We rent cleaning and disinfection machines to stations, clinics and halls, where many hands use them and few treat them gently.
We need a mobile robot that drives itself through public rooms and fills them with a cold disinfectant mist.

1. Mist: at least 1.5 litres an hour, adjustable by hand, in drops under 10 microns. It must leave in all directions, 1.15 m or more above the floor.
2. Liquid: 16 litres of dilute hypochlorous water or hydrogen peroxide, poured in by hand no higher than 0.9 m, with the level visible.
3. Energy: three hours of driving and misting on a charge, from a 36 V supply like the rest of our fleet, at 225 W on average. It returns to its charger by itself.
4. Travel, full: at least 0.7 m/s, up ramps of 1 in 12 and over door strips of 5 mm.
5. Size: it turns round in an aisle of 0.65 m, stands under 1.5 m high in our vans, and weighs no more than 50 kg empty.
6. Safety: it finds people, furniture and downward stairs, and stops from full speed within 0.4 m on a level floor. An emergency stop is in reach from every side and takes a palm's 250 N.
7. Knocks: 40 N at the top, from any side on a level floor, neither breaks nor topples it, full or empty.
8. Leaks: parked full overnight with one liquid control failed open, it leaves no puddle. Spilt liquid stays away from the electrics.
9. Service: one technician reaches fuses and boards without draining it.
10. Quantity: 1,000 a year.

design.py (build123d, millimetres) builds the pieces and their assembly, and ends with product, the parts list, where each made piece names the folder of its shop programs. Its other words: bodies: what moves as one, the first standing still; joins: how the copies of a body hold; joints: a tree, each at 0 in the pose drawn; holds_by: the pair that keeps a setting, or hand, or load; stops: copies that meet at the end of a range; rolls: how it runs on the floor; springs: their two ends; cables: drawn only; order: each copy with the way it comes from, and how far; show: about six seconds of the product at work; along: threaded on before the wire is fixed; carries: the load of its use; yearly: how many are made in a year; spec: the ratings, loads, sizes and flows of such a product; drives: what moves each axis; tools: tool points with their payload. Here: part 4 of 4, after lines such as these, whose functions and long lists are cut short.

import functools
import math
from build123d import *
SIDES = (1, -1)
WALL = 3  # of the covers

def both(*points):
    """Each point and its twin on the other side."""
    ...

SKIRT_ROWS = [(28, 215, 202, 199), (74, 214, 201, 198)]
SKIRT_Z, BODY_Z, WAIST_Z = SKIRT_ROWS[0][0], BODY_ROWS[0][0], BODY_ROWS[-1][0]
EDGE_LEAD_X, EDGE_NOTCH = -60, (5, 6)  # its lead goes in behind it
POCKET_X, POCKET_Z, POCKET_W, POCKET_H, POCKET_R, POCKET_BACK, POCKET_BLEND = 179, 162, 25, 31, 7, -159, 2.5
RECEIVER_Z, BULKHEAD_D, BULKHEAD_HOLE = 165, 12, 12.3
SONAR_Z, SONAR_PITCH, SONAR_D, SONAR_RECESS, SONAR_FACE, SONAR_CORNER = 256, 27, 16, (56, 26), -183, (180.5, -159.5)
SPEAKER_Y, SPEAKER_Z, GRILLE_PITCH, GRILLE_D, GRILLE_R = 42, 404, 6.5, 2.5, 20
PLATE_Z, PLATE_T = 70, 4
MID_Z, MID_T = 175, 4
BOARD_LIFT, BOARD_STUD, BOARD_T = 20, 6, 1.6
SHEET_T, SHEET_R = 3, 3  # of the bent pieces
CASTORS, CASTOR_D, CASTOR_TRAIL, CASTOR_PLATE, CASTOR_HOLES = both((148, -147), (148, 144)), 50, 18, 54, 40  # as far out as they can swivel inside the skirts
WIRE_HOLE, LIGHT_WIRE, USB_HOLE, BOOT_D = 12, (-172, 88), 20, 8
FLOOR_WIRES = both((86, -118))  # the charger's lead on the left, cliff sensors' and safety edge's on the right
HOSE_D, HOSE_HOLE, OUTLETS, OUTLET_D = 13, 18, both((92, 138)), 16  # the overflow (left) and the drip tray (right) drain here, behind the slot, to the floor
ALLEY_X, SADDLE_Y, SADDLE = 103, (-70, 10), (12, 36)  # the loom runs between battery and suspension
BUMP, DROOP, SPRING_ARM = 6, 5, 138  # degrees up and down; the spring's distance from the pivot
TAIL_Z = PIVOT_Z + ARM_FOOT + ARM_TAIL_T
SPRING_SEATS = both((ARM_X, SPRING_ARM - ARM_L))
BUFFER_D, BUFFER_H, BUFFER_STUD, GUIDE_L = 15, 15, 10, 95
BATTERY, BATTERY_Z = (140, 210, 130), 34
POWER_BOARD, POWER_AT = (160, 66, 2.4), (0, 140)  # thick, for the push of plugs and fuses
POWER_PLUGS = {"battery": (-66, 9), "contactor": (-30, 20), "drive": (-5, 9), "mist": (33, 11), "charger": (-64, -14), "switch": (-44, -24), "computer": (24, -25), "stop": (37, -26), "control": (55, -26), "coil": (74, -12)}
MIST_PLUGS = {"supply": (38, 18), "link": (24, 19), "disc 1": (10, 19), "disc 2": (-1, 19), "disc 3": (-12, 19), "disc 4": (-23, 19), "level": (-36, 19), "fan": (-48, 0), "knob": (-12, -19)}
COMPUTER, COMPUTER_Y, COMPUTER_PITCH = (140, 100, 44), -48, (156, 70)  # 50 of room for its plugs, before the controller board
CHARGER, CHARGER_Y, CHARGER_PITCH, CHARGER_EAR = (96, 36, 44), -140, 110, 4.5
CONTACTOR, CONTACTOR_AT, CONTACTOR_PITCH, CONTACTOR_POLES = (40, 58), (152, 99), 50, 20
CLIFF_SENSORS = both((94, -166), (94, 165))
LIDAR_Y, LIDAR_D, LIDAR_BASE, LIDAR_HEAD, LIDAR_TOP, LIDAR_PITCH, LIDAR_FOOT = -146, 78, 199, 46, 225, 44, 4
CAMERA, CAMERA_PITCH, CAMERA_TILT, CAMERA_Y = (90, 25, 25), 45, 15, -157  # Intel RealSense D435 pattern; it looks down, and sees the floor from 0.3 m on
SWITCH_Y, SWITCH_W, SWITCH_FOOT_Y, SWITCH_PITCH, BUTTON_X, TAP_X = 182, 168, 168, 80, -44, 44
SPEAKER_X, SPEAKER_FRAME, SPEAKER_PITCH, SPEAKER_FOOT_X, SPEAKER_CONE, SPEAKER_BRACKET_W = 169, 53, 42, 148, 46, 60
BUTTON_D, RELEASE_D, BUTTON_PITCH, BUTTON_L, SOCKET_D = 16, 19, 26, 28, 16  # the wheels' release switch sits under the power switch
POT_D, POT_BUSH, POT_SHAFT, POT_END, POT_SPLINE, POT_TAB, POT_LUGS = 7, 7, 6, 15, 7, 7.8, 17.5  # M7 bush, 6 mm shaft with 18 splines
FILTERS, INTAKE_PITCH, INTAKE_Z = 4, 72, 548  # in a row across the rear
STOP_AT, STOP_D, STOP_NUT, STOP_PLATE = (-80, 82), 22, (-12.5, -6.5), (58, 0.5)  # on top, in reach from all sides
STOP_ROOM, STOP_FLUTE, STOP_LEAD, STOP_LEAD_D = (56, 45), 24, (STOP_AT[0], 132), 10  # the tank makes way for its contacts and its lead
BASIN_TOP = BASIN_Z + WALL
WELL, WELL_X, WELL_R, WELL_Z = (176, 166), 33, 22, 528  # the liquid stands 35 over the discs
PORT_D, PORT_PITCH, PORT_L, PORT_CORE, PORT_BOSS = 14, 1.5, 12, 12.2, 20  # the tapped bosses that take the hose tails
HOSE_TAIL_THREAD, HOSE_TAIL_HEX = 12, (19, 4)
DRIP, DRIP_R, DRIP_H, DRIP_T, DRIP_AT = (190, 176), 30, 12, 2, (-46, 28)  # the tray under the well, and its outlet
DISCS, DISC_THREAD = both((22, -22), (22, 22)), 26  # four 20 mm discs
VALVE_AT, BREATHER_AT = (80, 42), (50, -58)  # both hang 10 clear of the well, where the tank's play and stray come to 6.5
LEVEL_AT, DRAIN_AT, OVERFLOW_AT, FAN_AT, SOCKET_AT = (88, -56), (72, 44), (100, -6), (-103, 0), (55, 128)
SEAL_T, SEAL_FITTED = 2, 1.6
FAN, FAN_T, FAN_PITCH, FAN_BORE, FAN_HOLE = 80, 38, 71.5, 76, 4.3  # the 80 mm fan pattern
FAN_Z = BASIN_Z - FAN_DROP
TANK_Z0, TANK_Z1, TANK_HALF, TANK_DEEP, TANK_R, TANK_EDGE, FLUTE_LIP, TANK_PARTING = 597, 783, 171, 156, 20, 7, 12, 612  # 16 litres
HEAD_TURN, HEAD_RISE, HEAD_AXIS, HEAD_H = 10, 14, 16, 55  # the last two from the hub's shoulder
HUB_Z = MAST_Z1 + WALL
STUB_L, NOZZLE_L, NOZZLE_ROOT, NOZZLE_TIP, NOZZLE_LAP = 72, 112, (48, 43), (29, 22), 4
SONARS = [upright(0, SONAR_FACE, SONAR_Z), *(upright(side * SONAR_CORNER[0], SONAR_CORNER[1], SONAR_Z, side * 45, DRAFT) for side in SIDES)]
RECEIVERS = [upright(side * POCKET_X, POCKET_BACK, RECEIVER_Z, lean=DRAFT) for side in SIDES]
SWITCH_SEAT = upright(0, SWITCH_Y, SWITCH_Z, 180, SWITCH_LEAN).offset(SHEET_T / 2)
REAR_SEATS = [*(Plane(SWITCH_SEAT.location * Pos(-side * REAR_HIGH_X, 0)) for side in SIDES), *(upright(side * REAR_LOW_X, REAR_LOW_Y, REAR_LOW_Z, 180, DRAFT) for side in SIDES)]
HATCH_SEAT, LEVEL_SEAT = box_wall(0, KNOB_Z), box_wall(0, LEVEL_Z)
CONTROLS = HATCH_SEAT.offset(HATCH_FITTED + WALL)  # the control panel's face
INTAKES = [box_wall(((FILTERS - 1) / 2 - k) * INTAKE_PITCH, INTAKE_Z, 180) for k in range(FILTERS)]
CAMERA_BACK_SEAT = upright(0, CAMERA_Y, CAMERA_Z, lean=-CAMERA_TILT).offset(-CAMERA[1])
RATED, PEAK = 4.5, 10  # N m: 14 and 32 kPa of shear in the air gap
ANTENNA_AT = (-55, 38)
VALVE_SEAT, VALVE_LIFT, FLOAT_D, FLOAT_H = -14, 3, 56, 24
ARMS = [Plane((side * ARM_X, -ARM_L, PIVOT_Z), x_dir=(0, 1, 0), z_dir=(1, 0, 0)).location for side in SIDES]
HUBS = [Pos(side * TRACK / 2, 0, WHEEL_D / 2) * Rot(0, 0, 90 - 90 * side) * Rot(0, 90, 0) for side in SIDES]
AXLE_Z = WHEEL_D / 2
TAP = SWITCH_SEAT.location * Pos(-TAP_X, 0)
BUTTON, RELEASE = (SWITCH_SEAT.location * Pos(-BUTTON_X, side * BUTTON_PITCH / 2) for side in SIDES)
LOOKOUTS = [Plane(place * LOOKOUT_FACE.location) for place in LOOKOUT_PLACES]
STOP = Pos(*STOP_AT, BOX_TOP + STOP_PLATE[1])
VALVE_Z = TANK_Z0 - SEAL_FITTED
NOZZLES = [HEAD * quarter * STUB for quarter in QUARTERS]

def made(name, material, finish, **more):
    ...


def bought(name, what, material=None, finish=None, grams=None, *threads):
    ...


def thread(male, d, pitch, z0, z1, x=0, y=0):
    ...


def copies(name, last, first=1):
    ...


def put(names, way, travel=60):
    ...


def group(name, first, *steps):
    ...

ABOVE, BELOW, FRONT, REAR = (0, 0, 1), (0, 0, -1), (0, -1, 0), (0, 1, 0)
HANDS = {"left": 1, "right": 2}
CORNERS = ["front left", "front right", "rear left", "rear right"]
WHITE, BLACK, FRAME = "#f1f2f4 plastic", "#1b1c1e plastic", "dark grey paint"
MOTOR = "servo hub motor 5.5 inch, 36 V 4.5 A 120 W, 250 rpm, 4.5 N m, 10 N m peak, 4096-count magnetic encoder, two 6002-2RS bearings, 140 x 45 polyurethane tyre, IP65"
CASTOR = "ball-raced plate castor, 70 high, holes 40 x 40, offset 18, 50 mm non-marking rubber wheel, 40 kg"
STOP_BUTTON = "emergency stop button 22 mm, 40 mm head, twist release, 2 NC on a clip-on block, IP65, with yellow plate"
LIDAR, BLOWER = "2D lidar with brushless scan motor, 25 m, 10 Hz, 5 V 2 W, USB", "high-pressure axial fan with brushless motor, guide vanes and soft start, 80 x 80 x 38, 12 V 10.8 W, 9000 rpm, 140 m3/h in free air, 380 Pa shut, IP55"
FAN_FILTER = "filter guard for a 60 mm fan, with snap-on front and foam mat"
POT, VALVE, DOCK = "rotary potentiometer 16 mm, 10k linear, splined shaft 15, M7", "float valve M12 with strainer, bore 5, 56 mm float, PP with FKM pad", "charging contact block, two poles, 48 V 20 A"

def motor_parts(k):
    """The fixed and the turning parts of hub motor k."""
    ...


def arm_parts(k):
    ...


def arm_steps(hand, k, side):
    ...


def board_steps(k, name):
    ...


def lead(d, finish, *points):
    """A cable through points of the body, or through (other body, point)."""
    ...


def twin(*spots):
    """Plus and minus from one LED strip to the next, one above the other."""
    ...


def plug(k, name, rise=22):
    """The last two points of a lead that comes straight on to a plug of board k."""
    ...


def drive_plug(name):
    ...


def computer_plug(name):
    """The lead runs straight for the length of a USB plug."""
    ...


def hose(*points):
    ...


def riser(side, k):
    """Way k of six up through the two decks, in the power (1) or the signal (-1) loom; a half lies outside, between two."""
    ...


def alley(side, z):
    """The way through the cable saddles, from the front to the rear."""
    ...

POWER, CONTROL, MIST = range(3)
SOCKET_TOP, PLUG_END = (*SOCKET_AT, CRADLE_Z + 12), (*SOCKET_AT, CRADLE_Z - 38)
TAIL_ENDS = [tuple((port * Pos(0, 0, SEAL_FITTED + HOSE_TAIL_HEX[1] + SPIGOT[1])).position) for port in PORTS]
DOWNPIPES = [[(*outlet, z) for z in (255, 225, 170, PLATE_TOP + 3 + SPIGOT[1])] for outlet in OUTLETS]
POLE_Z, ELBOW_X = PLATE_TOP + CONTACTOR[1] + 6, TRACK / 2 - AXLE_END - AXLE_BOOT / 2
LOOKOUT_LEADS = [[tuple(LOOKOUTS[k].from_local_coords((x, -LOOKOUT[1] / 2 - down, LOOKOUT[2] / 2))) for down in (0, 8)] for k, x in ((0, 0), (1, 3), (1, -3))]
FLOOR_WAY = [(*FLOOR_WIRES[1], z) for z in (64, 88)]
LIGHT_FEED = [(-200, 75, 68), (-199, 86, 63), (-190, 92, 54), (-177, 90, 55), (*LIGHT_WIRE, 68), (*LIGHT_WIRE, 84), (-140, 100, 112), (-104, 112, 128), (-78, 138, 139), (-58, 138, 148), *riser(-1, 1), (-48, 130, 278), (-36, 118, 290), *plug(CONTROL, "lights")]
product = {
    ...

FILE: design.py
    "pieces": {
        **{k: v for name in ("Front skirt", "Rear skirt", "Lower shell", "Sensor cover", "Rear shell", "Atomizer housing", "Tank cover", "Knob", "Collar") for k, v in made(name, "ABS", WHITE).items()},
        **made("Slot floor", "ABS", "#c9cbcc plastic"), **made("Waist", "ABS", "#26272a plastic"), **made("Lid", "ABS", "#23252b plastic"),
        **made("Front panel", "PC", BLACK),  # black to the eye and clear to infrared
        **{k: v for name in ("Camera window", "Control panel", "Level window") for k, v in made(name, "acrylic", "#111214 plastic").items()},
        **{k: v for name in ("Mast", "Head flange", "Head hub", "Nozzle") for k, v in made(name, "PVC", "#ececf3 plastic").items()},
        **made("Basin", "PP", "#b9c4c9 plastic"), **made("Drip tray", "PP", "#b9c4c9 plastic"), **made("Tank", "HDPE", "#dfe8ea plastic"), **made("Breather", "HDPE", "#dfe8ea plastic"), **made("Fill plug", "silicone", "grey rubber"),
        **{k: v for name in ("Tank gasket", "Chimney gasket", "Waist gasket", "Hatch gasket", "Battery pad") for k, v in made(name, "foam", "black foam").items()},
        **{k: v for name in ("Base plate", "Middle deck", "Battery tray", "Battery strap", "Camera bracket", "Lookout bracket", "Speaker bracket", "Shell bracket", "Switch panel") for k, v in made(name, "mild steel S235", FRAME).items()},
        **made("Upper deck", "mild steel S235", "white paint"), **made("Cradle", "stainless steel 304", "stainless steel"),
        **{k: v for name in ("Lower post", "Upper post", "Cradle post", "Short pillar", "Long pillar", "Spring guide", "Swing arm", "Axle cap", "Pivot fork") for k, v in made(name, "aluminium 6061-T6", "aluminium").items()},
        **made("Backing ring", "stainless steel 304", "stainless steel"), **made("Hatch strip", "stainless steel 304", "stainless steel"), **made("Pivot pin", "stainless steel 303", "stainless steel"), **made("Suspension spring", "spring steel", "blackened steel"),
        **{k: v for name in ("Power board", "Controller board", "Mist board") for k, v in made(name, "FR4", "green").items()},
        # Screws, studs and pillars that go into tapped metal are locked by a polyamide patch to DIN 267-28
        **{f"{name} screw": {"bought": "ISO7380 M6x16"} for name in ("Tray post", "Fork", "Guide", "Upper post", "Middle deck", "Upper deck")},
        **{f"{name} screw": {"bought": "ISO7380 M4x8"} for name in ("Tray", "Strap", "Drive", "Charger", "Contactor", "Skirt", "Shell", "Floor", "Computer", "Bracket", "Lookout bracket", "Shell bracket", "Rear shell")},
        **{f"{name} screw": {"bought": "ISO7380 M4x12", "finish": "stainless steel"} for name in ("Pillar", "Cover", "Filter", "Hatch", "Tank cover")},
        **{f"{name} screw": {"bought": "ISO7380 M3x6"} for name in ("Board", "Camera", "Lookout", "Speaker")},
        **bought("Lidar screw", "ISO7380 M3x8"), **bought("Speaker bracket screw", "ISO7380 M3x8", None, "stainless steel"), **bought("Cradle screw", "ISO7380 M6x16", None, "stainless steel"),
        **bought("Waist screw", "TAPPING 4.2x16", None, "stainless steel"), **bought("Collar screw", "TAPPING 3.5x22", None, "stainless steel"),
        **bought("Fan screw", "TAPPING 3.5x45", None, "stainless steel"), **bought("Mist board screw", "TAPPING 2.9x9.5", None, "stainless steel"), **bought("Filter nut", "ISO10511 M4", None, "stainless steel"),
        **bought("Pillar stud", "ISO4026 M4x25", None, "stainless steel"), **bought("Clinch nut", "CLINCH M4"),
        **bought("Castor bolt", "ISO7380 M6x16"), **bought("Castor nut", "CLINCH M6"), **bought("Cap screw", "ISO4762 M6x50"), **bought("Cradle post screw", "ISO4017 M6x16"),
        **bought("Fork dowel", "ISO2338 5x12"), **bought("Pin clip", "DIN6799 8"), **bought("Mast seal", "ORING 69.6x2", "rubber FKM", "black rubber"),
        **bought("Board standoff", "male-female hexagon standoff M3 x 20 + 6, 5.5 across flats, brass", "brass", "brass", 4.5, thread(True, 3, 0.5, -0.75, -BOARD_STUD), thread(False, 3, 0.5, BOARD_LIFT, BOARD_LIFT - BOARD_STUD)),
        **bought("Pivot bush", "flanged plastic bush 10 x 12 x 10", "acetal", "grey plastic", 1),
        **bought("Bump stop", "rubber stop buffer 15 x 15, one stud M4 x 10", "rubber", "black rubber", 6, thread(True, 4, 0.7, 0, -BUFFER_STUD)),
        **bought("Loom grommet", "nylon snap bush for a 30 mm hole in 4 mm sheet", "PA6", BLACK, 1.3), **bought("Cable saddle", "self-adhesive cable saddle 12 x 36", "PA6", "white plastic", 2),
        **{k: v for name in ("Light grommet", "Lead grommet") for k, v in bought(name, "nylon snap bush for a 12 mm hole in 4 mm sheet", "PA6", BLACK, 0.4).items()},
        **bought("Hose grommet", "nylon snap bush for an 18 mm hole in 4 mm sheet", "PA6", BLACK, 0.7), **bought("Cradle grommet", "open rubber grommet, bore 12, for an 18 mm hole in a 5 mm panel, EPDM", "rubber EPDM", "black rubber", 2.5),
        **bought("Neck grommet", "open rubber grommet, bore 60, for a 70 mm hole in a 6 mm panel, EPDM", "rubber EPDM", "black rubber", 16),
        **bought("Service plug", "hole plug 12 mm, flat head 15.5, panel 0.8 to 3.2", "PA6", BLACK, 0.6),
        **bought("Filter guard", FAN_FILTER, "ABS", BLACK, 14), **bought("Filter mat", FAN_FILTER, "foam", "black foam", 0.3),
        **bought("Castor plate", CASTOR, "zinc steel", "zinc steel", 86), **bought("Castor fork", CASTOR, "zinc steel", "zinc steel", 93), **bought("Castor wheel", CASTOR, "rubber", "dark grey rubber", 33),
        **bought("Hub axle", MOTOR, "steel", "steel", 120), **bought("Hub stator", MOTOR, "steel", "copper", 1450), **bought("Hub encoder", MOTOR, "FR4", "green plastic", 10),
        **bought("Hub bearing inner ring", MOTOR, "steel", "steel", 10), **bought("Hub bearing outer ring", MOTOR, "steel", "steel", 20), **bought("Hub rotor", MOTOR, "steel", "steel", 430),
        **bought("Hub outer cover", MOTOR, "aluminium", "dark grey paint", 220), **bought("Hub inner cover", MOTOR, "aluminium", "dark grey paint", 220), **bought("Tyre", MOTOR, "rubber", "black rubber", 300),
        **bought("Battery", "lithium iron phosphate battery 36 V 20 Ah, 40 A, with protection board, thermistor and flush XT60 socket", "ABS", "blue plastic", 7000),
        **bought("Servo drive", "dual servo drive for hub motors, 24 to 48 V, 2 x 15 A, 30 A peak, RS-485, quick-stop input, dynamic brake when unpowered, through an outside link for each motor", "aluminium", "black paint", 430),
        **bought("Computer", "fanless computer 12 V 20 W with Wi-Fi, 4G, audio amplifier and nine-axis inertial sensor", "aluminium", "aluminium", 900, thread(True, 6.35, 0.706, COMPUTER[2], COMPUTER[2] + 6, *ANTENNA_AT)),
        **bought("Antenna", "Wi-Fi rod antenna, SMA", "ABS", BLACK, 10, thread(False, 6.35, 0.706, 0, 7)),
        **bought("Charging block", DOCK, "PA6", BLACK, 150), **bought("Plus contact", DOCK, "copper", "copper", 44), **bought("Minus contact", DOCK, "copper", "copper", 44),
        **bought("Contactor", "sealed DC contactor, breaks 100 V 50 A, coil 12 V 5 W, two M5 poles", "PA6", BLACK, 130),
        **bought("Safety edge", "pressure-sensitive safety edge 8 x 5, self-adhesive, with 8.2 k end resistor", "TPE", "#f1f2f4 rubber", 32),
        **bought("Cliff sensor", "infrared distance sensor M12, 20 to 300 mm, 5 V", "PC", BLACK, 6, thread(True, BULKHEAD_D, 1, 0, -14)),
        **bought("Lookout sensor", "infrared time-of-flight range sensor, 850 nm, 0.2 to 8 m, 250 readings a second, switching output, 5 V 70 mA", "PC", BLACK, 6),
        **bought("LED strip", "blue LED strip 12 V 1.5 W, 150 long, self-adhesive", "silicone", "#2430ff plastic", 6),
        **bought("Lidar base", LIDAR, "ABS", BLACK, 130), **bought("Lidar head", LIDAR, "PC", BLACK, 60),
        **bought("Depth camera", "depth camera 90 x 25 x 25, USB 5 V 3 W", "aluminium", "aluminium", 72, *(thread(False, 3, 0.5, 0, 6, *p) for p in both((CAMERA_PITCH / 2, 0)))),
        **bought("Ultrasonic sensor", "ultrasonic range sensor pair 40 kHz, 0.25 to 2.5 m, 5 V, in rubber sleeves", "rubber", BLACK, 20),
        **bought("Docking receiver", "infrared docking receiver M12, 5 V", "PC", BLACK, 6, thread(True, BULKHEAD_D, 1, 0, -22)),
        **{k: v for name in ("Receiver nut", "Cliff sensor nut", "Bulkhead nut") for k, v in bought(name, "plastic lock nut M12 x 1", "PP", "white plastic", 1, thread(False, BULKHEAD_D, 1, 0, 4)).items()},
        **bought("Stop button body", STOP_BUTTON, "PA6", BLACK, 14, thread(True, STOP_D, 1.5, -14, -0.5)), **bought("Stop button head", STOP_BUTTON, "PA6", "red plastic", 14),
        **bought("Stop button nut", STOP_BUTTON, "PA6", "grey plastic", 4, thread(False, STOP_D, 1.5, *STOP_NUT)), **bought("Stop button contacts", STOP_BUTTON, "PA6", "grey plastic", 28),
        **bought("Stop button plate", STOP_BUTTON, "PC", "yellow plastic", 1.5),
        **bought("Power switch", "latching push switch 16 mm, 48 V 3 A", "stainless steel", "stainless steel", 16, thread(True, BUTTON_D, 1, 0, -14)),
        **bought("Release switch", "latching push switch 19 mm, two poles, 36 V 10 A", "stainless steel", "stainless steel", 24, thread(True, RELEASE_D, 1, 0, -14)),
        **bought("Release switch nut", "panel nut M19 x 1", "brass", "chrome", 4, thread(False, RELEASE_D, 1, 0, 3)),
        **{k: v for name in ("Power switch nut", "Socket nut") for k, v in bought(name, "panel nut M16 x 1", "brass", "chrome", 3, thread(False, 16, 1, 0, 3)).items()},
        **bought("Speaker", "loudspeaker 52, 4 ohm 5 W", "steel", "black paint", 95),
        **bought("Atomizer socket", "sealed circular panel socket M16, 12 pins, 5 A", "zinc", "chrome", 12, thread(True, SOCKET_D, 1, 0, 12), thread(True, SOCKET_D, 1, -2, -8)),
        **bought("Atomizer plug", "sealed circular cable plug M16, 12 pins, 5 A, keyed", "zinc", "chrome", 18, thread(False, SOCKET_D, 1, -3, -8)),
        **bought("Potentiometer", POT, "steel", "zinc steel", 6, thread(True, POT_D, 0.75, 1, POT_BUSH)), **bought("Potentiometer shaft", POT, "aluminium", "aluminium", 1),
        **bought("Potentiometer nut", "panel nut M7 x 0.75", "brass", "brass", 1, thread(False, POT_D, 0.75, 0, 2.5)),
        **bought("Transducer", "ultrasonic atomizer 1.7 MHz, glazed 20 mm disc in a PPS nose, with driver, heat sink and dry cut-out, 36 V 28 W, 0.45 L/h", "aluminium", "aluminium", 70, thread(True, DISC_THREAD, 1.5, 0, 10.6)),
        **bought("Transducer ring", "plastic lock nut M26 x 1.5", "PP", "white plastic", 2, thread(False, DISC_THREAD, 1.5, 0, 5)),
        **bought("Transducer seal", "flat sealing ring 26 x 36 x 2, FKM", "rubber FKM", "black rubber", 2), **bought("Sealing ring", "flat sealing ring 12 x 19 x 2, FKM", "rubber FKM", "black rubber", 1),
        **bought("Level switch", "two-point float level switch M12, PP, reed contacts, with a 10k NTC thermistor in its stem", "PP", "white plastic", 18, thread(True, BULKHEAD_D, 1, 0, -12)),
        **bought("Drain fitting", "bulkhead hose fitting M16 with duckbill valve that opens at 10 mbar, PP and FKM, for 10 mm hose", "PP", "white plastic", 6, thread(True, OUTLET_D, 1.5, 0, -12)),
        **bought("Hose tail", "barbed hose tail M14 x 1.5, PP, for 10 mm hose", "PP", "white plastic", 3, thread(True, PORT_D, PORT_PITCH, 0, -HOSE_TAIL_THREAD)),
        **bought("Hose tail seal", "flat sealing ring 14 x 20 x 2, FKM", "rubber FKM", "black rubber", 0.6),
        **bought("Drain fitting nut", "plastic lock nut M16 x 1.5", "PP", "white plastic", 1, thread(False, OUTLET_D, 1.5, 0, 5)),

        **bought("Drain tap", "self-sealing bulkhead hose coupling M12, PP and FKM, for 10 mm hose", "PP", "white plastic", 8, thread(True, BULKHEAD_D, 1, 0, -12)),
        **bought("Drain plug", "blind plug with O-ring for the self-sealing hose coupling, PP and FKM", "PP", "white plastic", 2),
        **bought("Float valve", VALVE, "PP", "white plastic", 24, thread(True, BULKHEAD_D, 1, 0, 12)), **bought("Float", VALVE, "PP", "blue plastic", 18),
        **bought("Fan frame", BLOWER, "PBT-GF30", BLACK, 115), **bought("Fan rotor", BLOWER, "PBT-GF30", BLACK, 55),
    },
    "bodies": {
        "body": ["Base plate-1"],
        **{f"{hand} arm": arm_parts(k) for hand, k in HANDS.items()},
        **{f"{hand} wheel": motor_parts(k)[1] for hand, k in HANDS.items()},
        **{f"{corner} fork": [f"Castor fork-{k}"] for k, corner in enumerate(CORNERS, 1)},
        **{f"{corner} castor": [f"Castor wheel-{k}"] for k, corner in enumerate(CORNERS, 1)},
        "lidar head": ["Lidar head-1"], "fan rotor": ["Fan rotor-1"], "knob": ["Knob-1", "Potentiometer shaft-1"], "float": ["Float-1"], "stop button": ["Stop button head-1"],
    },
    "joins": [
        *([f"Pivot bush-{k}", f"Swing arm-{(k + 1) // 2}", "press"] for k in range(1, 5)),
        *([f"Pin clip-{k}", f"Pivot pin-{k}", "snap"] for k in (1, 2)),
        *([name, f"{deck} deck-1", "snap"] for name, deck in zip(copies("Loom grommet", 4), ("Middle", "Middle", "Upper", "Upper"))),
        *([name, sheet, "snap"] for name, sheet in zip(copies("Hose grommet", 4) + copies("Cradle grommet", 2) + copies("Lead grommet", 2), ["Middle deck-1"] * 2 + ["Upper deck-1"] * 2 + ["Cradle-1"] * 2 + ["Base plate-1"] * 2)),
        *([f"Fork dowel-{k}", f"Pivot fork-{(k + 1) // 2}", "press"] for k in range(1, 5)),
        ["Breather-1", "Tank-1", "weld"],  # spin-welded by its flange
        *([name, "Base plate-1", "press"] for name in copies("Castor nut", 12)),
        *([name, sheet, "press"] for name, sheet in zip(copies("Clinch nut", 4), ["Switch panel-1"] * 2 + copies("Shell bracket", 2))),
        *([name, "Middle deck-1", "glue"] for name in copies("Cable saddle", 4)),
        *([name, "Charging block-1", "press"] for name in ("Plus contact-1", "Minus contact-1")),  # sold as one with their block
        *([name, "Base plate-1", "glue"] for name in copies("LED strip", 4)),
        *([name, "Sensor cover-1", "snap"] for name in copies("Ultrasonic sensor", 3)),
        ["Ultrasonic sensor-4", "Switch panel-1", "snap"], ["Safety edge-1", "Front skirt-1", "glue"], ["Waist gasket-1", "Cradle-1", "glue"], ["Neck grommet-1", "Tank cover-1", "snap"],
        *([name, "Slot floor-1", "snap"] for name in copies("Service plug", 2)),
        ["Light grommet-1", "Base plate-1", "snap"], ["Battery pad-1", "Battery strap-1", "glue"], ["Camera window-1", "Sensor cover-1", "glue"],
        ["Front panel-1", "Lower shell-1", "glue"],  # transfer tape, which is peeled to reach the servo drive and its plugs
        ["Hatch gasket-1", "Control panel-1", "glue"], *([name, "Atomizer housing-1", "glue"] for name in copies("Hatch strip", 2)), ["Level window-1", "Tank cover-1", "glue"], ["Lid-1", "Tank cover-1", "glue"], ["Chimney gasket-1", "Backing ring-1", "glue"],
        ["Knob-1", "Potentiometer shaft-1", "press"], ["Tank-1", "Basin-1", "rests"], ["Fill plug-1", "Tank-1", "snap"], ["Drain plug-1", "Drain tap-1", "snap"],
        ["Mast-1", "Mast seal-1", "press"],  # it stands on the collar's seat, and pulls out of the O-ring by hand
        ["Head hub-1", "Mast-1", "glue"], ["Head flange-1", "Head hub-1", "glue"], *([name, "Head hub-1", "glue"] for name in copies("Nozzle", 4)),  # solvent cement
    ],
    "joints": [
        *({"name": f"{hand} suspension", "type": "hinge", "on": "body", "moves": f"{hand} arm", "at": list(arm.position), "axis": [1, 0, 0], "range": [-DROOP, BUMP]} for hand, arm in zip(HANDS, ARMS)),
        *({"name": f"{hand} wheel", "type": "hinge", "on": f"{hand} arm", "moves": f"{hand} wheel", "at": list(hub.position), "axis": [1, 0, 0]} for hand, hub in zip(HANDS, HUBS)),
        *({"name": f"{corner} swivel", "type": "hinge", "on": "body", "moves": f"{corner} fork", "at": [x, y, PLATE_Z], "axis": [0, 0, 1]} for corner, (x, y) in zip(CORNERS, CASTORS)),
        *({"name": f"{corner} castor", "type": "hinge", "on": f"{corner} fork", "moves": f"{corner} castor", "at": [x, y + CASTOR_TRAIL, CASTOR_D / 2], "axis": [1, 0, 0]} for corner, (x, y) in zip(CORNERS, CASTORS)),
        {"name": "lidar scan", "type": "hinge", "on": "body", "moves": "lidar head", "at": [0, LIDAR_Y, LIDAR_BASE], "axis": [0, 0, 1]},
        {"name": "fan", "type": "hinge", "on": "body", "moves": "fan rotor", "at": [*FAN_AT, FAN_Z - FAN_T / 2], "axis": list(BELOW)},
        {"name": "mist rate", "type": "hinge", "on": "body", "moves": "knob", "at": list(CONTROLS.origin), "axis": list(CONTROLS.z_dir), "range": [-150, 150]},
        {"name": "float valve", "type": "slide", "on": "body", "moves": "float", "at": [*VALVE_AT, VALVE_Z + VALVE_SEAT], "axis": [0, 0, 1], "range": [0, VALVE_LIFT], "holds_by": "load"},
        {"name": "emergency stop", "type": "slide", "on": "body", "moves": "stop button", "at": list(STOP.position), "axis": list(BELOW), "range": [0, 5]},
    ],
    "stops": [stop for hand, k in HANDS.items() for stop in ({"joint": f"{hand} suspension", "at": BUMP, "between": [f"Bump stop-{k}", f"Spring guide-{k}"]},
                                                             {"joint": f"{hand} suspension", "at": -DROOP, "between": [f"Axle cap-{k}", "Base plate-1"]})],
    "springs": [{"copy": f"Suspension spring-{k}", "from": [f"{hand} arm", [*seat, TAIL_Z]], "to": ["body", [*seat, MID_Z]]} for (hand, k), seat in zip(HANDS.items(), SPRING_SEATS)],
    "drives": [
        *({"joint": f"{hand} wheel", "by": [f"Hub stator-{k}", f"Hub rotor-{k}"], "rated": RATED, "peak": PEAK, "speed": 655} for hand, k in HANDS.items()),  # 0.8 m/s; full, braking asks 2.4 N m, a start on 5 degrees 3.3, a 10 mm step 6
        {"joint": "lidar scan", "by": ["Lidar base-1", "Lidar head-1"], "rated": 0.005, "peak": 0.01, "speed": 3600},
        {"joint": "fan", "by": ["Fan frame-1", "Fan rotor-1"], "rated": 0.008, "peak": 0.012, "speed": 54000},
    ],
    "tools": [{"on": "Tank-1", "at": [0, 0, (TANK_Z0 + TANK_Z1) / 2], "payload_kg": 16}],
    "carries": [{"on": ["Tank-1"], "newtons": 160}],
    "rolls": {"along": list(FRONT), "wheels": [*([f"{hand} wheel", f"Tyre-{k}"] for hand, k in HANDS.items()), *([f"{corner} castor", f"Castor wheel-{k}"] for k, corner in enumerate(CORNERS, 1))]},
    # Rails, all from the battery (36 V, 43.8 V charged, 20 Ah, 40 A), which the dock charges with 5 A through two diodes on the power board:
    #   36 V drive, 30 A fuse and contactor: servo drive (2 x 4.5 A rated, 2 x 10 A peak), and from it phases and encoder of each hub motor in one cable, and both brake links (10 A) to the release switch
    #   36 V mist, 5 A fuse behind the contactor: mist board, and from it four transducers (0.8 A each, held at 36 V by a converter for each pair), the fan (12 V, 0.9 A, from a 1 A converter), knob and level switch (5 V), whose thermistor stops the mist at 50 C
    #   12 V, 5 A, converter behind the power switch, loaded with 3.6 A: computer with lidar, camera (USB) and speaker; the two coils; controller board with the LED strips
    #   5 V, 2 A, converter on the controller board, loaded with 0.35 A: four ultrasonic pairs, two docking receivers, two lookouts, four cliff sensors, the safety edge, RS-485 to the servo drive, serial links to computer and mist board
    # The controller reads the voltages of dock, battery and drive bus, and switches both precharge relay and contactor. It starts with both open, and goes no further if the bus is up (a welded contact).
    # Then it precharges through 47 ohm, and closes the contactor if the bus has come up within 0.5 s; either way it opens the relay. Should the relay stick, a PTC fuse guards the resistor.
    # The stop button's second contact, the safety edge, a lookout or a cliff sensor has it stop the mist and brake at 1.15 m/s2, which a friction of 0.3 allows with a full tank.
    # That contact also opens the servo drive's quick-stop input, through bare tracks on the controller board and two cores of the RS-485 cable: should the controller fail, the drive brakes as hard by itself.
    # A lookout trips when its floor is 15% too far or too near, or gives no echo. With 0.05 s to react, the speed limits are:
    #   0.8 m/s forward, straight or on curves from 1.5 m of radius, while the lookouts have floor, lidar, camera and sonars find 0.6 m free, and nothing that isn't on the map is within 1.3 m of the next 0.4 m of path: it stops in 320, which is 130 before a castor meets the drop, at any angle
    #   0.1 m/s with anything nearer, on tighter curves, and at the corners when it turns on the spot: it brakes in 4 and carries 0.3 J; the castors turn inside the 550 wide lane that the lookouts have seen
    #   0.1 m/s on to the dock, square over the brow of a mapped ramp, and in reverse, which is only back along its own track: it stops in 10, or in 22 by the quick stop that is set for the brow, and the cliff sensors lead the castors by 37
    #   0.25 m/s down a ramp, with braking at 0.3 m/s2, which the controller also sets for the drive's quick stop before the brow: it stops in 117 and 0.9 s
    # The button's first contact starts a timer on the power board, which after 1 s drops the contactor whatever the controller does; the drive then shorts the motors' windings, which drag with 340 N per m/s.
    # The release switch at the rear opens both shorts, and needs no power: the robot is then pushed by hand with under 20 N. The drive won't start while it is open. There is no holding brake: it parks on level floors.
    "cables": [
        lead(7, "red", (-24, BATTERY[1] / 2, 148), (-27, 124, 147), (-42, 146, 142), (-60, 151, 130), *plug(POWER, "battery", 16)),
        lead(6, "red", *drive_plug("supply")[::-1], (35, -125, 148), (62, -122, 157), *alley(1, 155), (88, 116, 155), (66, 148, 157), (24, 156, 152), (0, 151, 134), *plug(POWER, "drive")),
        *(lead(5, colour, (POWER_AT[0] + POWER_PLUGS["contactor"][0] + 3.6 * side, *plug(POWER, "contactor")[1][1:]), (-30 + 3.6 * side, 161, 116), (-18 + 2 * side, 168, 133 - 3 * side), (30, 172, 136 - 3 * side), (84, 160, 140 - 3 * side),
               (122, 150, 150 - 3 * side), (146 - 3 * side, 134, 158 - 3 * side), (CONTACTOR_AT[0], CONTACTOR_AT[1] + 10 + 10 * side, POLE_Z + 18 - 4 * side), (CONTACTOR_AT[0], CONTACTOR_AT[1] + side * CONTACTOR_POLES / 2, POLE_Z)) for colour, side in zip(("orange", "red"), SIDES)),
        lead(3, "black", *plug(POWER, "coil", 14)[::-1], (82, 120, 118), (104, 106, 114), (CONTACTOR_AT[0] - CONTACTOR[0] / 2, CONTACTOR_AT[1], 112)),
        *(lead(6, "black", (f"{hand} arm", (side * ELBOW_X, 0, AXLE_Z + 10)), (f"{hand} arm", (side * ELBOW_X, -2, AXLE_Z + 28)), (side * ALLEY_X, -26, 132), (side * ALLEY_X, SADDLE_Y[0], 143), (side * 98, -98, 144), (side * 80, -120, 146), (side * 57, -126, 140), *drive_plug(hand))
          for hand, side in zip(HANDS, SIDES)),
        lead(4, "red", (CHARGER[0] / 2 + BOOT_D / 2, CHARGER_Y + CHARGER[1] / 4, 48), (68, -128, 48), (82, -121, 54), (*FLOOR_WIRES[0], 68), (*FLOOR_WIRES[0], 88), (98, -118, 130), (104, -104, 158), *alley(1, 164)[1:3], (100, 80, 163), (84, 106, 140),
             (60, 109, 124), (0, 112, 122), (-46, 118, 130), *plug(POWER, "charger")),
        lead(5, "red", *plug(POWER, "mist")[::-1], (44, 145, 136), *riser(1, 1), (60, 128, 300), (60, 128, 330), (55, 128, 400), PLUG_END),
        lead(4, "red", *plug(POWER, "computer")[::-1], (32, 114, 131), (50, 118, 143), *riser(1, 5), (62, 108, 275), (62, 78, 286), (57, 56, 281), *computer_plug("supply")),
        lead(4, "red", *plug(POWER, "control")[::-1], (63, 124, 142), *riser(1, 0), (59, 120, 282), (42, 106, 293), *plug(CONTROL, "supply")),
        lead(3, "yellow", *plug(POWER, "stop")[::-1], (42, 124, 142), *riser(1, 3), (53, 125, 280), (54, 122, 345), (55, 122, 405), (SOCKET_AT[0], SOCKET_AT[1] - 4, PLUG_END[2])),
        lead(3, "yellow", *plug(CONTROL, "stop")[::-1], (15, 112, 300), (22, 128, 335), (44, 134, 385), (55, 133, 415), (SOCKET_AT[0], SOCKET_AT[1] + 4, PLUG_END[2])),
        lead(3, "black", *plug(POWER, "switch", 16)[::-1], (-34, 124, 122), (0, 130, 124), (34, 131, 136), *riser(1, 2), (42, 134, 258), (15, 131, 262), (-18, 131, 278), (-38, 137, 297), (BUTTON_X, 146, 302), tuple((BUTTON * Pos(0, 0, -BUTTON_L)).position)),
        lead(5, "orange", *drive_plug("release")[::-1], (10, -119, 142), (40, -113, 149), (72, -113, 150), *alley(1, 149), (86, 111, 147), (64, 119, 150), *riser(1, 4),
             (43, 122, 261), (15, 122, 266), (-22, 122, 269), (-39, 131, 274), (BUTTON_X, 146, 276), tuple((RELEASE * Pos(0, 0, -BUTTON_L)).position)),
        lead(3, "grey", *drive_plug("link")[::-1], (-32, -125, 146), (-60, -121, 154), *alley(-1, 154), (-90, 115, 148), (-70, 127, 150), *riser(-1, 3), (-58, 126, 280), (-32, 116, 298), *plug(CONTROL, "drive")),
        lead(4, "grey", (0, LIDAR_Y, MID_Z), (-2, LIDAR_Y, 168), (-17, -143, 158), (-60, -126, 161), *alley(-1, 161), (-88, 108, 151), (-68, 119, 149), *riser(-1, 4), (-63, 108, 274), (-60, 76, 288), (-38, 54, 284), *computer_plug("lidar")),
        lead(3, "grey", (POCKET_X, POCKET_BACK + 22, RECEIVER_Z), (168, -112, 166), (140, -104, 167), (112, -110, 168), (80, -114, 168), (-40, -114, 168), *alley(-1, 168), (-92, 118, 152), (-68, 134, 150), *riser(-1, 2), (-62, 130, 290), (-50, 110, 302), *plug(CONTROL, "left receiver")),
        lead(3, "grey", (-POCKET_X, POCKET_BACK + 22, RECEIVER_Z), (-168, -108, 164), (-130, -70, 150), (-108, -24, 143), *alley(-1, 142)[2:], (-84, 114, 142), (-58, 121, 148), *riser(-1, 5), (-53, 112, 284), (-47, 94, 297), *plug(CONTROL, "right receiver")),
        lead(2, "grey", (EDGE_LEAD_X, 0.5 - SKIRT_ROWS[0][2], SKIRT_Z + 3), (EDGE_LEAD_X, -192, SKIRT_Z + 3), (-68, -165, 44), (-82, -128, 50), *FLOOR_WAY, (-89, -134, 100), (-93, -158, 98), (*CLIFF_SENSORS[1], PLATE_Z + 14)),
        lead(2, "grey", (*CLIFF_SENSORS[0], PLATE_Z + 14), (92, -166, 100), (70, -168, 116), (0, -170, 116), (-70, -170, 116), (-92, -168, 100), (CLIFF_SENSORS[1][0], CLIFF_SENSORS[1][1] - 2, PLATE_Z + 14)),
        lead(3, "grey", (CLIFF_SENSORS[1][0] - 2, CLIFF_SENSORS[1][1], PLATE_Z + 14), (-98, -162, 104), (-104, -128, 138), (-105, -100, 149), *alley(-1, 149)[1:3], (-109, 50, 147), (-108, 88, 135), (-80, 109, 133), (-52, 126, 142), *riser(-1, 0), (-49, 118, 266), (-54, 98, 278), (-48, 76, 288), *plug(CONTROL, "floor")),
        lead(2, "grey", (*CLIFF_SENSORS[2], PLATE_Z + 14), (92, 168, 100), (72, 182, 106), (0, 183, 106), (-72, 182, 106), (-92, 170, 100), (CLIFF_SENSORS[3][0], CLIFF_SENSORS[3][1] + 2, PLATE_Z + 14)),
        lead(3, "grey", (CLIFF_SENSORS[3][0], CLIFF_SENSORS[3][1] - 2, PLATE_Z + 14), (-94, 163, 104), (-83, 157, 140), (-62, 144, 153), *riser(-1, 1.5), (-55, 137, 284), (-36, 124, 308), (0, 92, 312), (20, 73, 296), *plug(CONTROL, "rear floor")),
        lead(2, "grey", *LOOKOUT_LEADS[0], (34, -162, 124), (0, -160, 123), (-32, -162, 124), *LOOKOUT_LEADS[1][::-1]),
        lead(3, "grey", *LOOKOUT_LEADS[2], (-58, -163, 124), (-72, -150, 132), (-88, -128, 155), *((x - 4, y, z) for x, y, z in alley(-1, 158)), (-90, 104, 157), (-64, 113, 154), *riser(-1, 4.5),
             (-58, 113, 266), (-58, 98, 292), (-42, 78, 302), (-26, 70, 292), *plug(CONTROL, "lookouts")),
        *(lead(1.6, colour, *((x + 0.7 * side, y + 0.7 * side, z) for x, y, z in LIGHT_FEED)) for colour, side in zip(("red", "black"), SIDES)),
        *(core for side in SIDES for core in twin((side * 200, -75), (side * 198, -112), (side * 190, -156), (side * 172, -179), (side * 140, -186), (side * 100, -182), (side * 75, -177))),
        *twin((200, 75), (198, 110), (189, 152), (171, 176), (140, 183), (100, 179), (75, 175)),
        lead(4, "black", tuple((CAMERA_BACK_SEAT.location * Pos(CAMERA[0] / 2, 0, 12)).position), (62, -143, 311), (78, -115, 308), (70, -20, 300), (54, 32, 304), (40, 52, 288), *computer_plug("camera")),
        lead(3, "grey", *computer_plug("controller")[::-1], (22, 54, 285), (35, 66, 290), *plug(CONTROL, "computer")),
        lead(3, "grey", (23, SONAR_FACE + 10, SONAR_Z), (44, -168, 257), (68, -140, 264), (62, -96, 288), (14, 0, 296), (3, 42, 295), *plug(CONTROL, "front sonar")),
        *(lead(3, "grey", tuple(seat.offset(-17).origin), tuple(seat.offset(-36).origin), (side * 146, -90, 262), (side * 128, -30, 280), (side * 80, 24, 296), (side * 42, 56, 299), *plug(CONTROL, f"{hand} sonar")) for hand, side, seat in zip(HANDS, SIDES, SONARS[1:])),
        lead(3, "grey", tuple(SWITCH_SEAT.offset(-17).origin), tuple(SWITCH_SEAT.offset(-32).origin), (4, 128, 291), (22, 96, 298), (39, 90, 292), *plug(CONTROL, "rear sonar")),
        lead(3, "black", *computer_plug("speaker")[::-1], (-6, 48, 290), (4, 40, 330), (56, 46, 392), (104, 46, 412), (128, SPEAKER_Y, SPEAKER_Z + 2), (SPEAKER_X - SHEET_T - 24, SPEAKER_Y, SPEAKER_Z)),
        lead(3, "grey", *plug(CONTROL, "mist")[::-1], (4, 110, 310), (16, 120, 345), (42, 127, 390), (51, 128, 415), (SOCKET_AT[0] - 4, *PLUG_END[1:])),
        # Inside the atomizer, the leads from the cradle and the housing are long enough for the basin to be lifted out, and the stop button's for the tank cover to be set aside
        lead(4, "red", SOCKET_TOP, (58, 127, 498), (80, 120, 508), (130, 86, 497), (148, 0, 486), (134, -86, 496), (84, -128, 516), (46, -135, 536), *plug(MIST, "supply")),
        lead(3, "grey", (SOCKET_AT[0], SOCKET_AT[1] - 4, SOCKET_TOP[2]), (58, 122, 495), (78, 112, 501), (124, 82, 494), (141, 0, 486), (128, -82, 493), (78, -124, 508), (34, -134, 532), *plug(MIST, "link")),
        lead(4, "yellow", (SOCKET_AT[0] - 4, *SOCKET_TOP[1:]), (47, 127, 497), (20, 122, 504), (-50, 104, 494), (-88, 30, 484), (-114, -20, 484), (-144, 20, 488), (-126, 90, 512), (-88, 128, 552),
             *((*STOP_LEAD, z) for z in (584, 610, 700, 726)), (STOP_AT[0], 122, 743), (STOP_AT[0], 108, 750), (STOP_AT[0], STOP_AT[1] + 19, 758)),
        *(lead(3, "red", (x, y - 20 if y < 0 else y + 20, 512), *way, (MIST_PLUGS[f"disc {k}"][0], -124, 532), *plug(MIST, f"disc {k}"))
          for k, (x, y), way in zip((2, 3, 1, 4), DISCS, ([(22, -60, 512), (14, -92, 516)], [(-22, -60, 512), (-18, -92, 516)], [(28, 53, 508), (46, 52, 498), (52, 20, 492), (47, -42, 494), (32, -92, 510)], [(-28, 53, 508), (-46, 52, 498), (-52, 20, 492), (-47, -42, 494), (-34, -92, 510)]))),
        lead(3, "black", (*LEVEL_AT, WELL_Z + SEAL_FITTED - 12), (85, -61, 505), (60, -88, 498), (0, -106, 504), (-32, -126, 524), *plug(MIST, "level")),
        lead(3, "red", (FAN_AT[0], -FAN / 2, FAN_Z - 4), (-98, -62, 570), (-80, -100, 544), (-54, -114, 542), *plug(MIST, "fan")),
        lead(2, "black", tuple((CONTROLS.location * Pos(0, 1.5 - POT_LUGS, -WALL - 3.8)).position), (-2, -155, 506), (-24, -148, 488), (-80, -132, 482), (-104, -106, 490), (-74, -94, 520), (-22, -97, 541), *plug(MIST, "knob")),
        hose(TAIL_ENDS[0], (*DRAIN_AT, 475), (*DRAIN_AT, 455), (62, 64, 400), (44, 98, 345), (42, 120, 310), (TAP_X, 140, 293), tuple((TAP * Pos(0, 0, -24)).position)),
        hose(TAIL_ENDS[1], (*OVERFLOW_AT, 475), (*OVERFLOW_AT, 455), (98, 12, 395), (92, 70, 345), (92, 124, 300), *DOWNPIPES[0]),
        hose(TAIL_ENDS[2], (*DRIP_AT, 424), (-58, 42, 385), (-82, 82, 345), (-92, 124, 300), *DOWNPIPES[1]),
    ],
    # Service: the rear shell opens fuses, boards, plugs and the hoses' lower ends; a hose on the drain coupling empties tank and well, downhill all the way. Drained and on blocks,
    # the robot drops its battery with the tray, and each motor with its arm. Four screws on top free the tank cover, for tank and well, and four in front the control panel, for the mist board. The four hexagon bolts under the cradle's posts,
    # which a ring spanner reaches through the slot and from the rear, free waist and atomizer as one; sensor cover and camera bracket then come off, and the lidar lifts out.
    "order": [
        {"put": ["Base plate-1"]}, put(copies("Castor nut", 12), ABOVE, 15),
        *(put([f"Castor {part}-{k}" for part in ("plate", "fork", "wheel")], BELOW) for k in range(1, 5)),
        put(copies("Castor bolt", 16), BELOW, 90),
        put("Battery tray-1", BELOW), put(copies("Tray screw", 6) + copies("Tray post screw", 2), BELOW), put(copies("Lower post", 6), ABOVE),
        *(step for k in (1, 2) for step in (group(f"pivot {k}", f"Pivot fork-{k}", put(copies("Fork dowel", 2 * k, 2 * k - 1), ABOVE, 20)), put(f"@pivot {k}", BELOW))), put(copies("Fork screw", 4), ABOVE),
        *(step for (hand, k), side in zip(HANDS.items(), SIDES) for step in arm_steps(hand, k, side)),
        put(["Charging block-1", "Plus contact-1", "Minus contact-1"], BELOW), put(copies("Charger screw", 2) + copies("LED strip", 4) + copies("Cliff sensor", 4), BELOW),
        put([*copies("Cliff sensor nut", 4), *copies("Lead grommet", 2), "Contactor-1", *copies("Drain fitting", 2)], ABOVE, 120), put(copies("Contactor screw", 2), ABOVE, 120), put(copies("Drain fitting nut", 2), BELOW),
        put(["Battery-1", "Servo drive-1", "Light grommet-1"], ABOVE, 160), group("strap", "Battery strap-1", put("Battery pad-1", BELOW, 110)), put("@strap", ABOVE, 120), put(copies("Strap screw", 2) + copies("Drive screw", 2), ABOVE, 120),
        *board_steps(1, "Power board-1"),
        group("front skirt", "Front skirt-1", put("Safety edge-1", ABOVE)), put("@front skirt", ABOVE, 170), put(["Rear skirt-1"], ABOVE, 170), put(copies("Skirt screw", 8), ABOVE, 120), put(copies("Suspension spring", 2), ABOVE, 140),
        group("middle deck", "Middle deck-1", put(copies("Spring guide", 2), BELOW), put(copies("Guide screw", 2) + copies("Upper post", 4), ABOVE), put(copies("Upper post screw", 4), BELOW), put(copies("Loom grommet", 2) + copies("Hose grommet", 2), ABOVE),
              *(step for k in (1, 2) for step in (group(f"bracket {k}", f"Shell bracket-{k}", put(f"Clinch nut-{k + 2}", -REAR_SEATS[-1].z_dir, 15)), put(f"@bracket {k}", BELOW))), put(copies("Shell bracket screw", 4) + copies("Cable saddle", 4), BELOW),
              *(step for k, seat in enumerate(LOOKOUTS, 1) for step in (group(f"lookout {k}", f"Lookout bracket-{k}", put(f"Lookout sensor-{k}", seat.z_dir), put(copies("Lookout screw", 2 * k, 2 * k - 1), seat.z_dir)), put(f"@lookout {k}", BELOW))),
              put(copies("Lookout bracket screw", 4), BELOW), put(["Lidar base-1", "Lidar head-1"], ABOVE), put(copies("Lidar screw", 4), ABOVE)),
        put("@middle deck", ABOVE, 120), put(copies("Middle deck screw", 6), ABOVE),
        group("lower shell", "Lower shell-1", put(["Front panel-1", *copies("Docking receiver", 2)], RECEIVERS[0].z_dir, 80), put(copies("Receiver nut", 2), -RECEIVERS[0].z_dir, 30)),
        put("@lower shell", ABOVE, 180), put(copies("Shell screw", 4), ABOVE),
        group("slot floor", "Slot floor-1", put(copies("Service plug", 2), FRONT, 30)), put("@slot floor", ABOVE, 80), put(copies("Floor screw", 4), ABOVE),
        group("upper deck", "Upper deck-1", put(copies("Cradle post", 4) + copies("Short pillar", 4) + copies("Loom grommet", 4, 3) + copies("Hose grommet", 4, 3), ABOVE), put(copies("Cradle post screw", 4) + copies("Pillar screw", 4), BELOW)),
        put("@upper deck", ABOVE), put(copies("Upper deck screw", 4), ABOVE),
        group("camera", "Camera bracket-1", put("Depth camera-1", CAMERA_BACK_SEAT.z_dir), put(copies("Camera screw", 2), -CAMERA_BACK_SEAT.z_dir)),
        put("@camera", ABOVE), group("switch panel", "Switch panel-1", put(copies("Clinch nut", 2), -SWITCH_SEAT.z_dir, 15)), put("@switch panel", ABOVE), put(copies("Bracket screw", 4), ABOVE, 110),
        put(["Power switch-1", "Release switch-1", "Drain tap-1"], SWITCH_SEAT.z_dir), put(["Power switch nut-1", "Release switch nut-1", "Bulkhead nut-3", "Ultrasonic sensor-4"], -SWITCH_SEAT.z_dir),
        put("Computer-1", ABOVE), put([*copies("Computer screw", 4), "Antenna-1"], ABOVE), *board_steps(2, "Controller board-1"),
        group("sensor cover", "Sensor cover-1", put("Camera window-1", FRONT, 30), *(put(f"Ultrasonic sensor-{k}", -seat.z_dir, 40) for k, seat in enumerate(SONARS, 1))),
        put("@sensor cover", FRONT, 270), put(copies("Cover screw", 4), ABOVE), put("Waist-1", ABOVE, 150),
        group("cradle", "Cradle-1", put(["Speaker bracket-1", "Atomizer socket-1"], BELOW), put(["Socket nut-1", *copies("Short pillar", 8, 5), "Drip tray-1"], ABOVE),
              put(copies("Cradle grommet", 2), ABOVE), put("Hose tail seal-3", BELOW), put("Hose tail-3", BELOW),
              put([*copies("Speaker bracket screw", 2), *copies("Pillar screw", 8, 5), "Atomizer plug-1"], BELOW, 110),
              put("Speaker-1", (-1, 0, 0)), put(copies("Speaker screw", 4), (-1, 0, 0))),
        put("@cradle", ABOVE, 160), put(copies("Cradle screw", 4) + copies("Waist screw", 4), ABOVE), put("Waist gasket-1", ABOVE),
        group("housing", "Atomizer housing-1", put(copies("Hatch strip", 2), -CONTROLS.z_dir), group("hatch", "Control panel-1", put("Hatch gasket-1", -CONTROLS.z_dir)), put("@hatch", CONTROLS.z_dir), put(copies("Hatch screw", 4), CONTROLS.z_dir), put(["Potentiometer-1", "Potentiometer shaft-1"], -CONTROLS.z_dir), put("Potentiometer nut-1", CONTROLS.z_dir), put("Knob-1", CONTROLS.z_dir),
              *(put([f"Filter guard-{k}", f"Filter mat-{k}"], INTAKES[0].z_dir) for k in range(1, FILTERS + 1)), put(copies("Filter screw", 4 * FILTERS), INTAKES[0].z_dir), put(copies("Filter nut", 4 * FILTERS), -INTAKES[0].z_dir)),
        put("@housing", ABOVE, 140),
        group("basin", "Basin-1", put(copies("Transducer seal", 4), BELOW), put(copies("Transducer", 4), BELOW), put([*copies("Transducer ring", 4), "Sealing ring-1"], ABOVE, 90), put("Level switch-1", ABOVE, 110),
              put(["Bulkhead nut-1", *copies("Hose tail seal", 2)], BELOW), put(copies("Hose tail", 2), BELOW), put(["Fan frame-1", "Fan rotor-1"], BELOW, 120), put("Mist board-1", BELOW, 120), put(copies("Fan screw", 4) + copies("Mist board screw", 4), BELOW, 120)),
        put("@basin", ABOVE, 130), put("Tank gasket-1", ABOVE),
        *(step for k in range(1, 5) for step in (group(f"tie {k}", f"Long pillar-{k}", put(f"Pillar stud-{k}", BELOW)), put(f"@tie {k}", ABOVE))),
        group("tank", "Tank-1", put("Breather-1", BELOW, 200), put("Sealing ring-2", BELOW), put(["Float valve-1", "Float-1"], BELOW), put("Bulkhead nut-2", ABOVE, 220)),
        put("@tank", ABOVE, 260),
        group("tank cover", "Tank cover-1", put("Level window-1", LEVEL_SEAT.z_dir), put("Lid-1", ABOVE), put("Collar-1", ABOVE), put("Backing ring-1", BELOW, 230),
              put([*copies("Collar screw", 3), "Chimney gasket-1"], BELOW, 230), put(["Mast seal-1", "Neck grommet-1", "Stop button plate-1"], ABOVE),
              put(["Stop button body-1", "Stop button head-1"], ABOVE), put("Stop button nut-1", BELOW, 230), put("Stop button contacts-1", BELOW, 230)),
        put("@tank cover", ABOVE, 230), put([*copies("Tank cover screw", 4), "Fill plug-1"], ABOVE),
        group("mast", "Head hub-1", *(put(f"Nozzle-{k}", Plane(place).x_dir) for k, place in enumerate(NOZZLES, 1)), put("Head flange-1", BELOW), put("Mast-1", BELOW)),
        put("@mast", ABOVE),
        put("Rear shell-1", REAR, 190), put(copies("Rear shell screw", 2), SWITCH_SEAT.z_dir), put(copies("Rear shell screw", 4, 3), REAR_SEATS[-1].z_dir),
        put("Drain plug-1", SWITCH_SEAT.z_dir, 30),
    ],
    "show": [
        {"move": {"mist rate": 140, "float valve": VALVE_LIFT, "lidar scan": 360}, "seconds": 1},
        {"light": True, "seconds": 0.3},
        {"move": {"roll": 600, "lidar scan": 2160, "fan": 2880}, "seconds": 2.5},
        {"move": {"left suspension": 4, "right suspension": 4, "lidar scan": 2520, "fan": 3600}, "seconds": 0.5},
        {"move": {"left suspension": 0, "right suspension": 0, "lidar scan": 2880, "fan": 4320}, "seconds": 0.5},
        {"move": {"roll": 0, "lidar scan": 4320, "fan": 7200, "mist rate": 0, "float valve": 0}, "seconds": 2},
    ],
    "spec": {"grams": 45000, "size": [None, None, 1330], "volts": 36, "watts": 225, "run_hours": 3,
             "loads": [{"on": "Lid-1", "newtons": 250, "way": list(BELOW), "at": list(STOP.position)},  # a palm on the stop button
                       {"on": "Head hub-1", "newtons": 40, "way": list(FRONT), "at": [0, 0, HUB_Z + HEAD_H / 2]}],  # a knock on the head
             "flows": [{"of": "water", "bar": 0.02, "in": [*VALVE_AT, TANK_Z0 + 8], "out": [VALVE_AT[0] - 36, VALVE_AT[1], VALVE_Z + VALVE_SEAT - 4], "open": {"float valve": 0}, "shut": {"float valve": VALVE_LIFT}, "bore": 2},
                       {"of": "air", "bar": 0.004, "in": [*FAN_AT, BASIN_TOP + 3], "out": list((NOZZLES[0] * Pos(NOZZLE_L - 4, 0, 0)).position), "bore": 8}]},
}
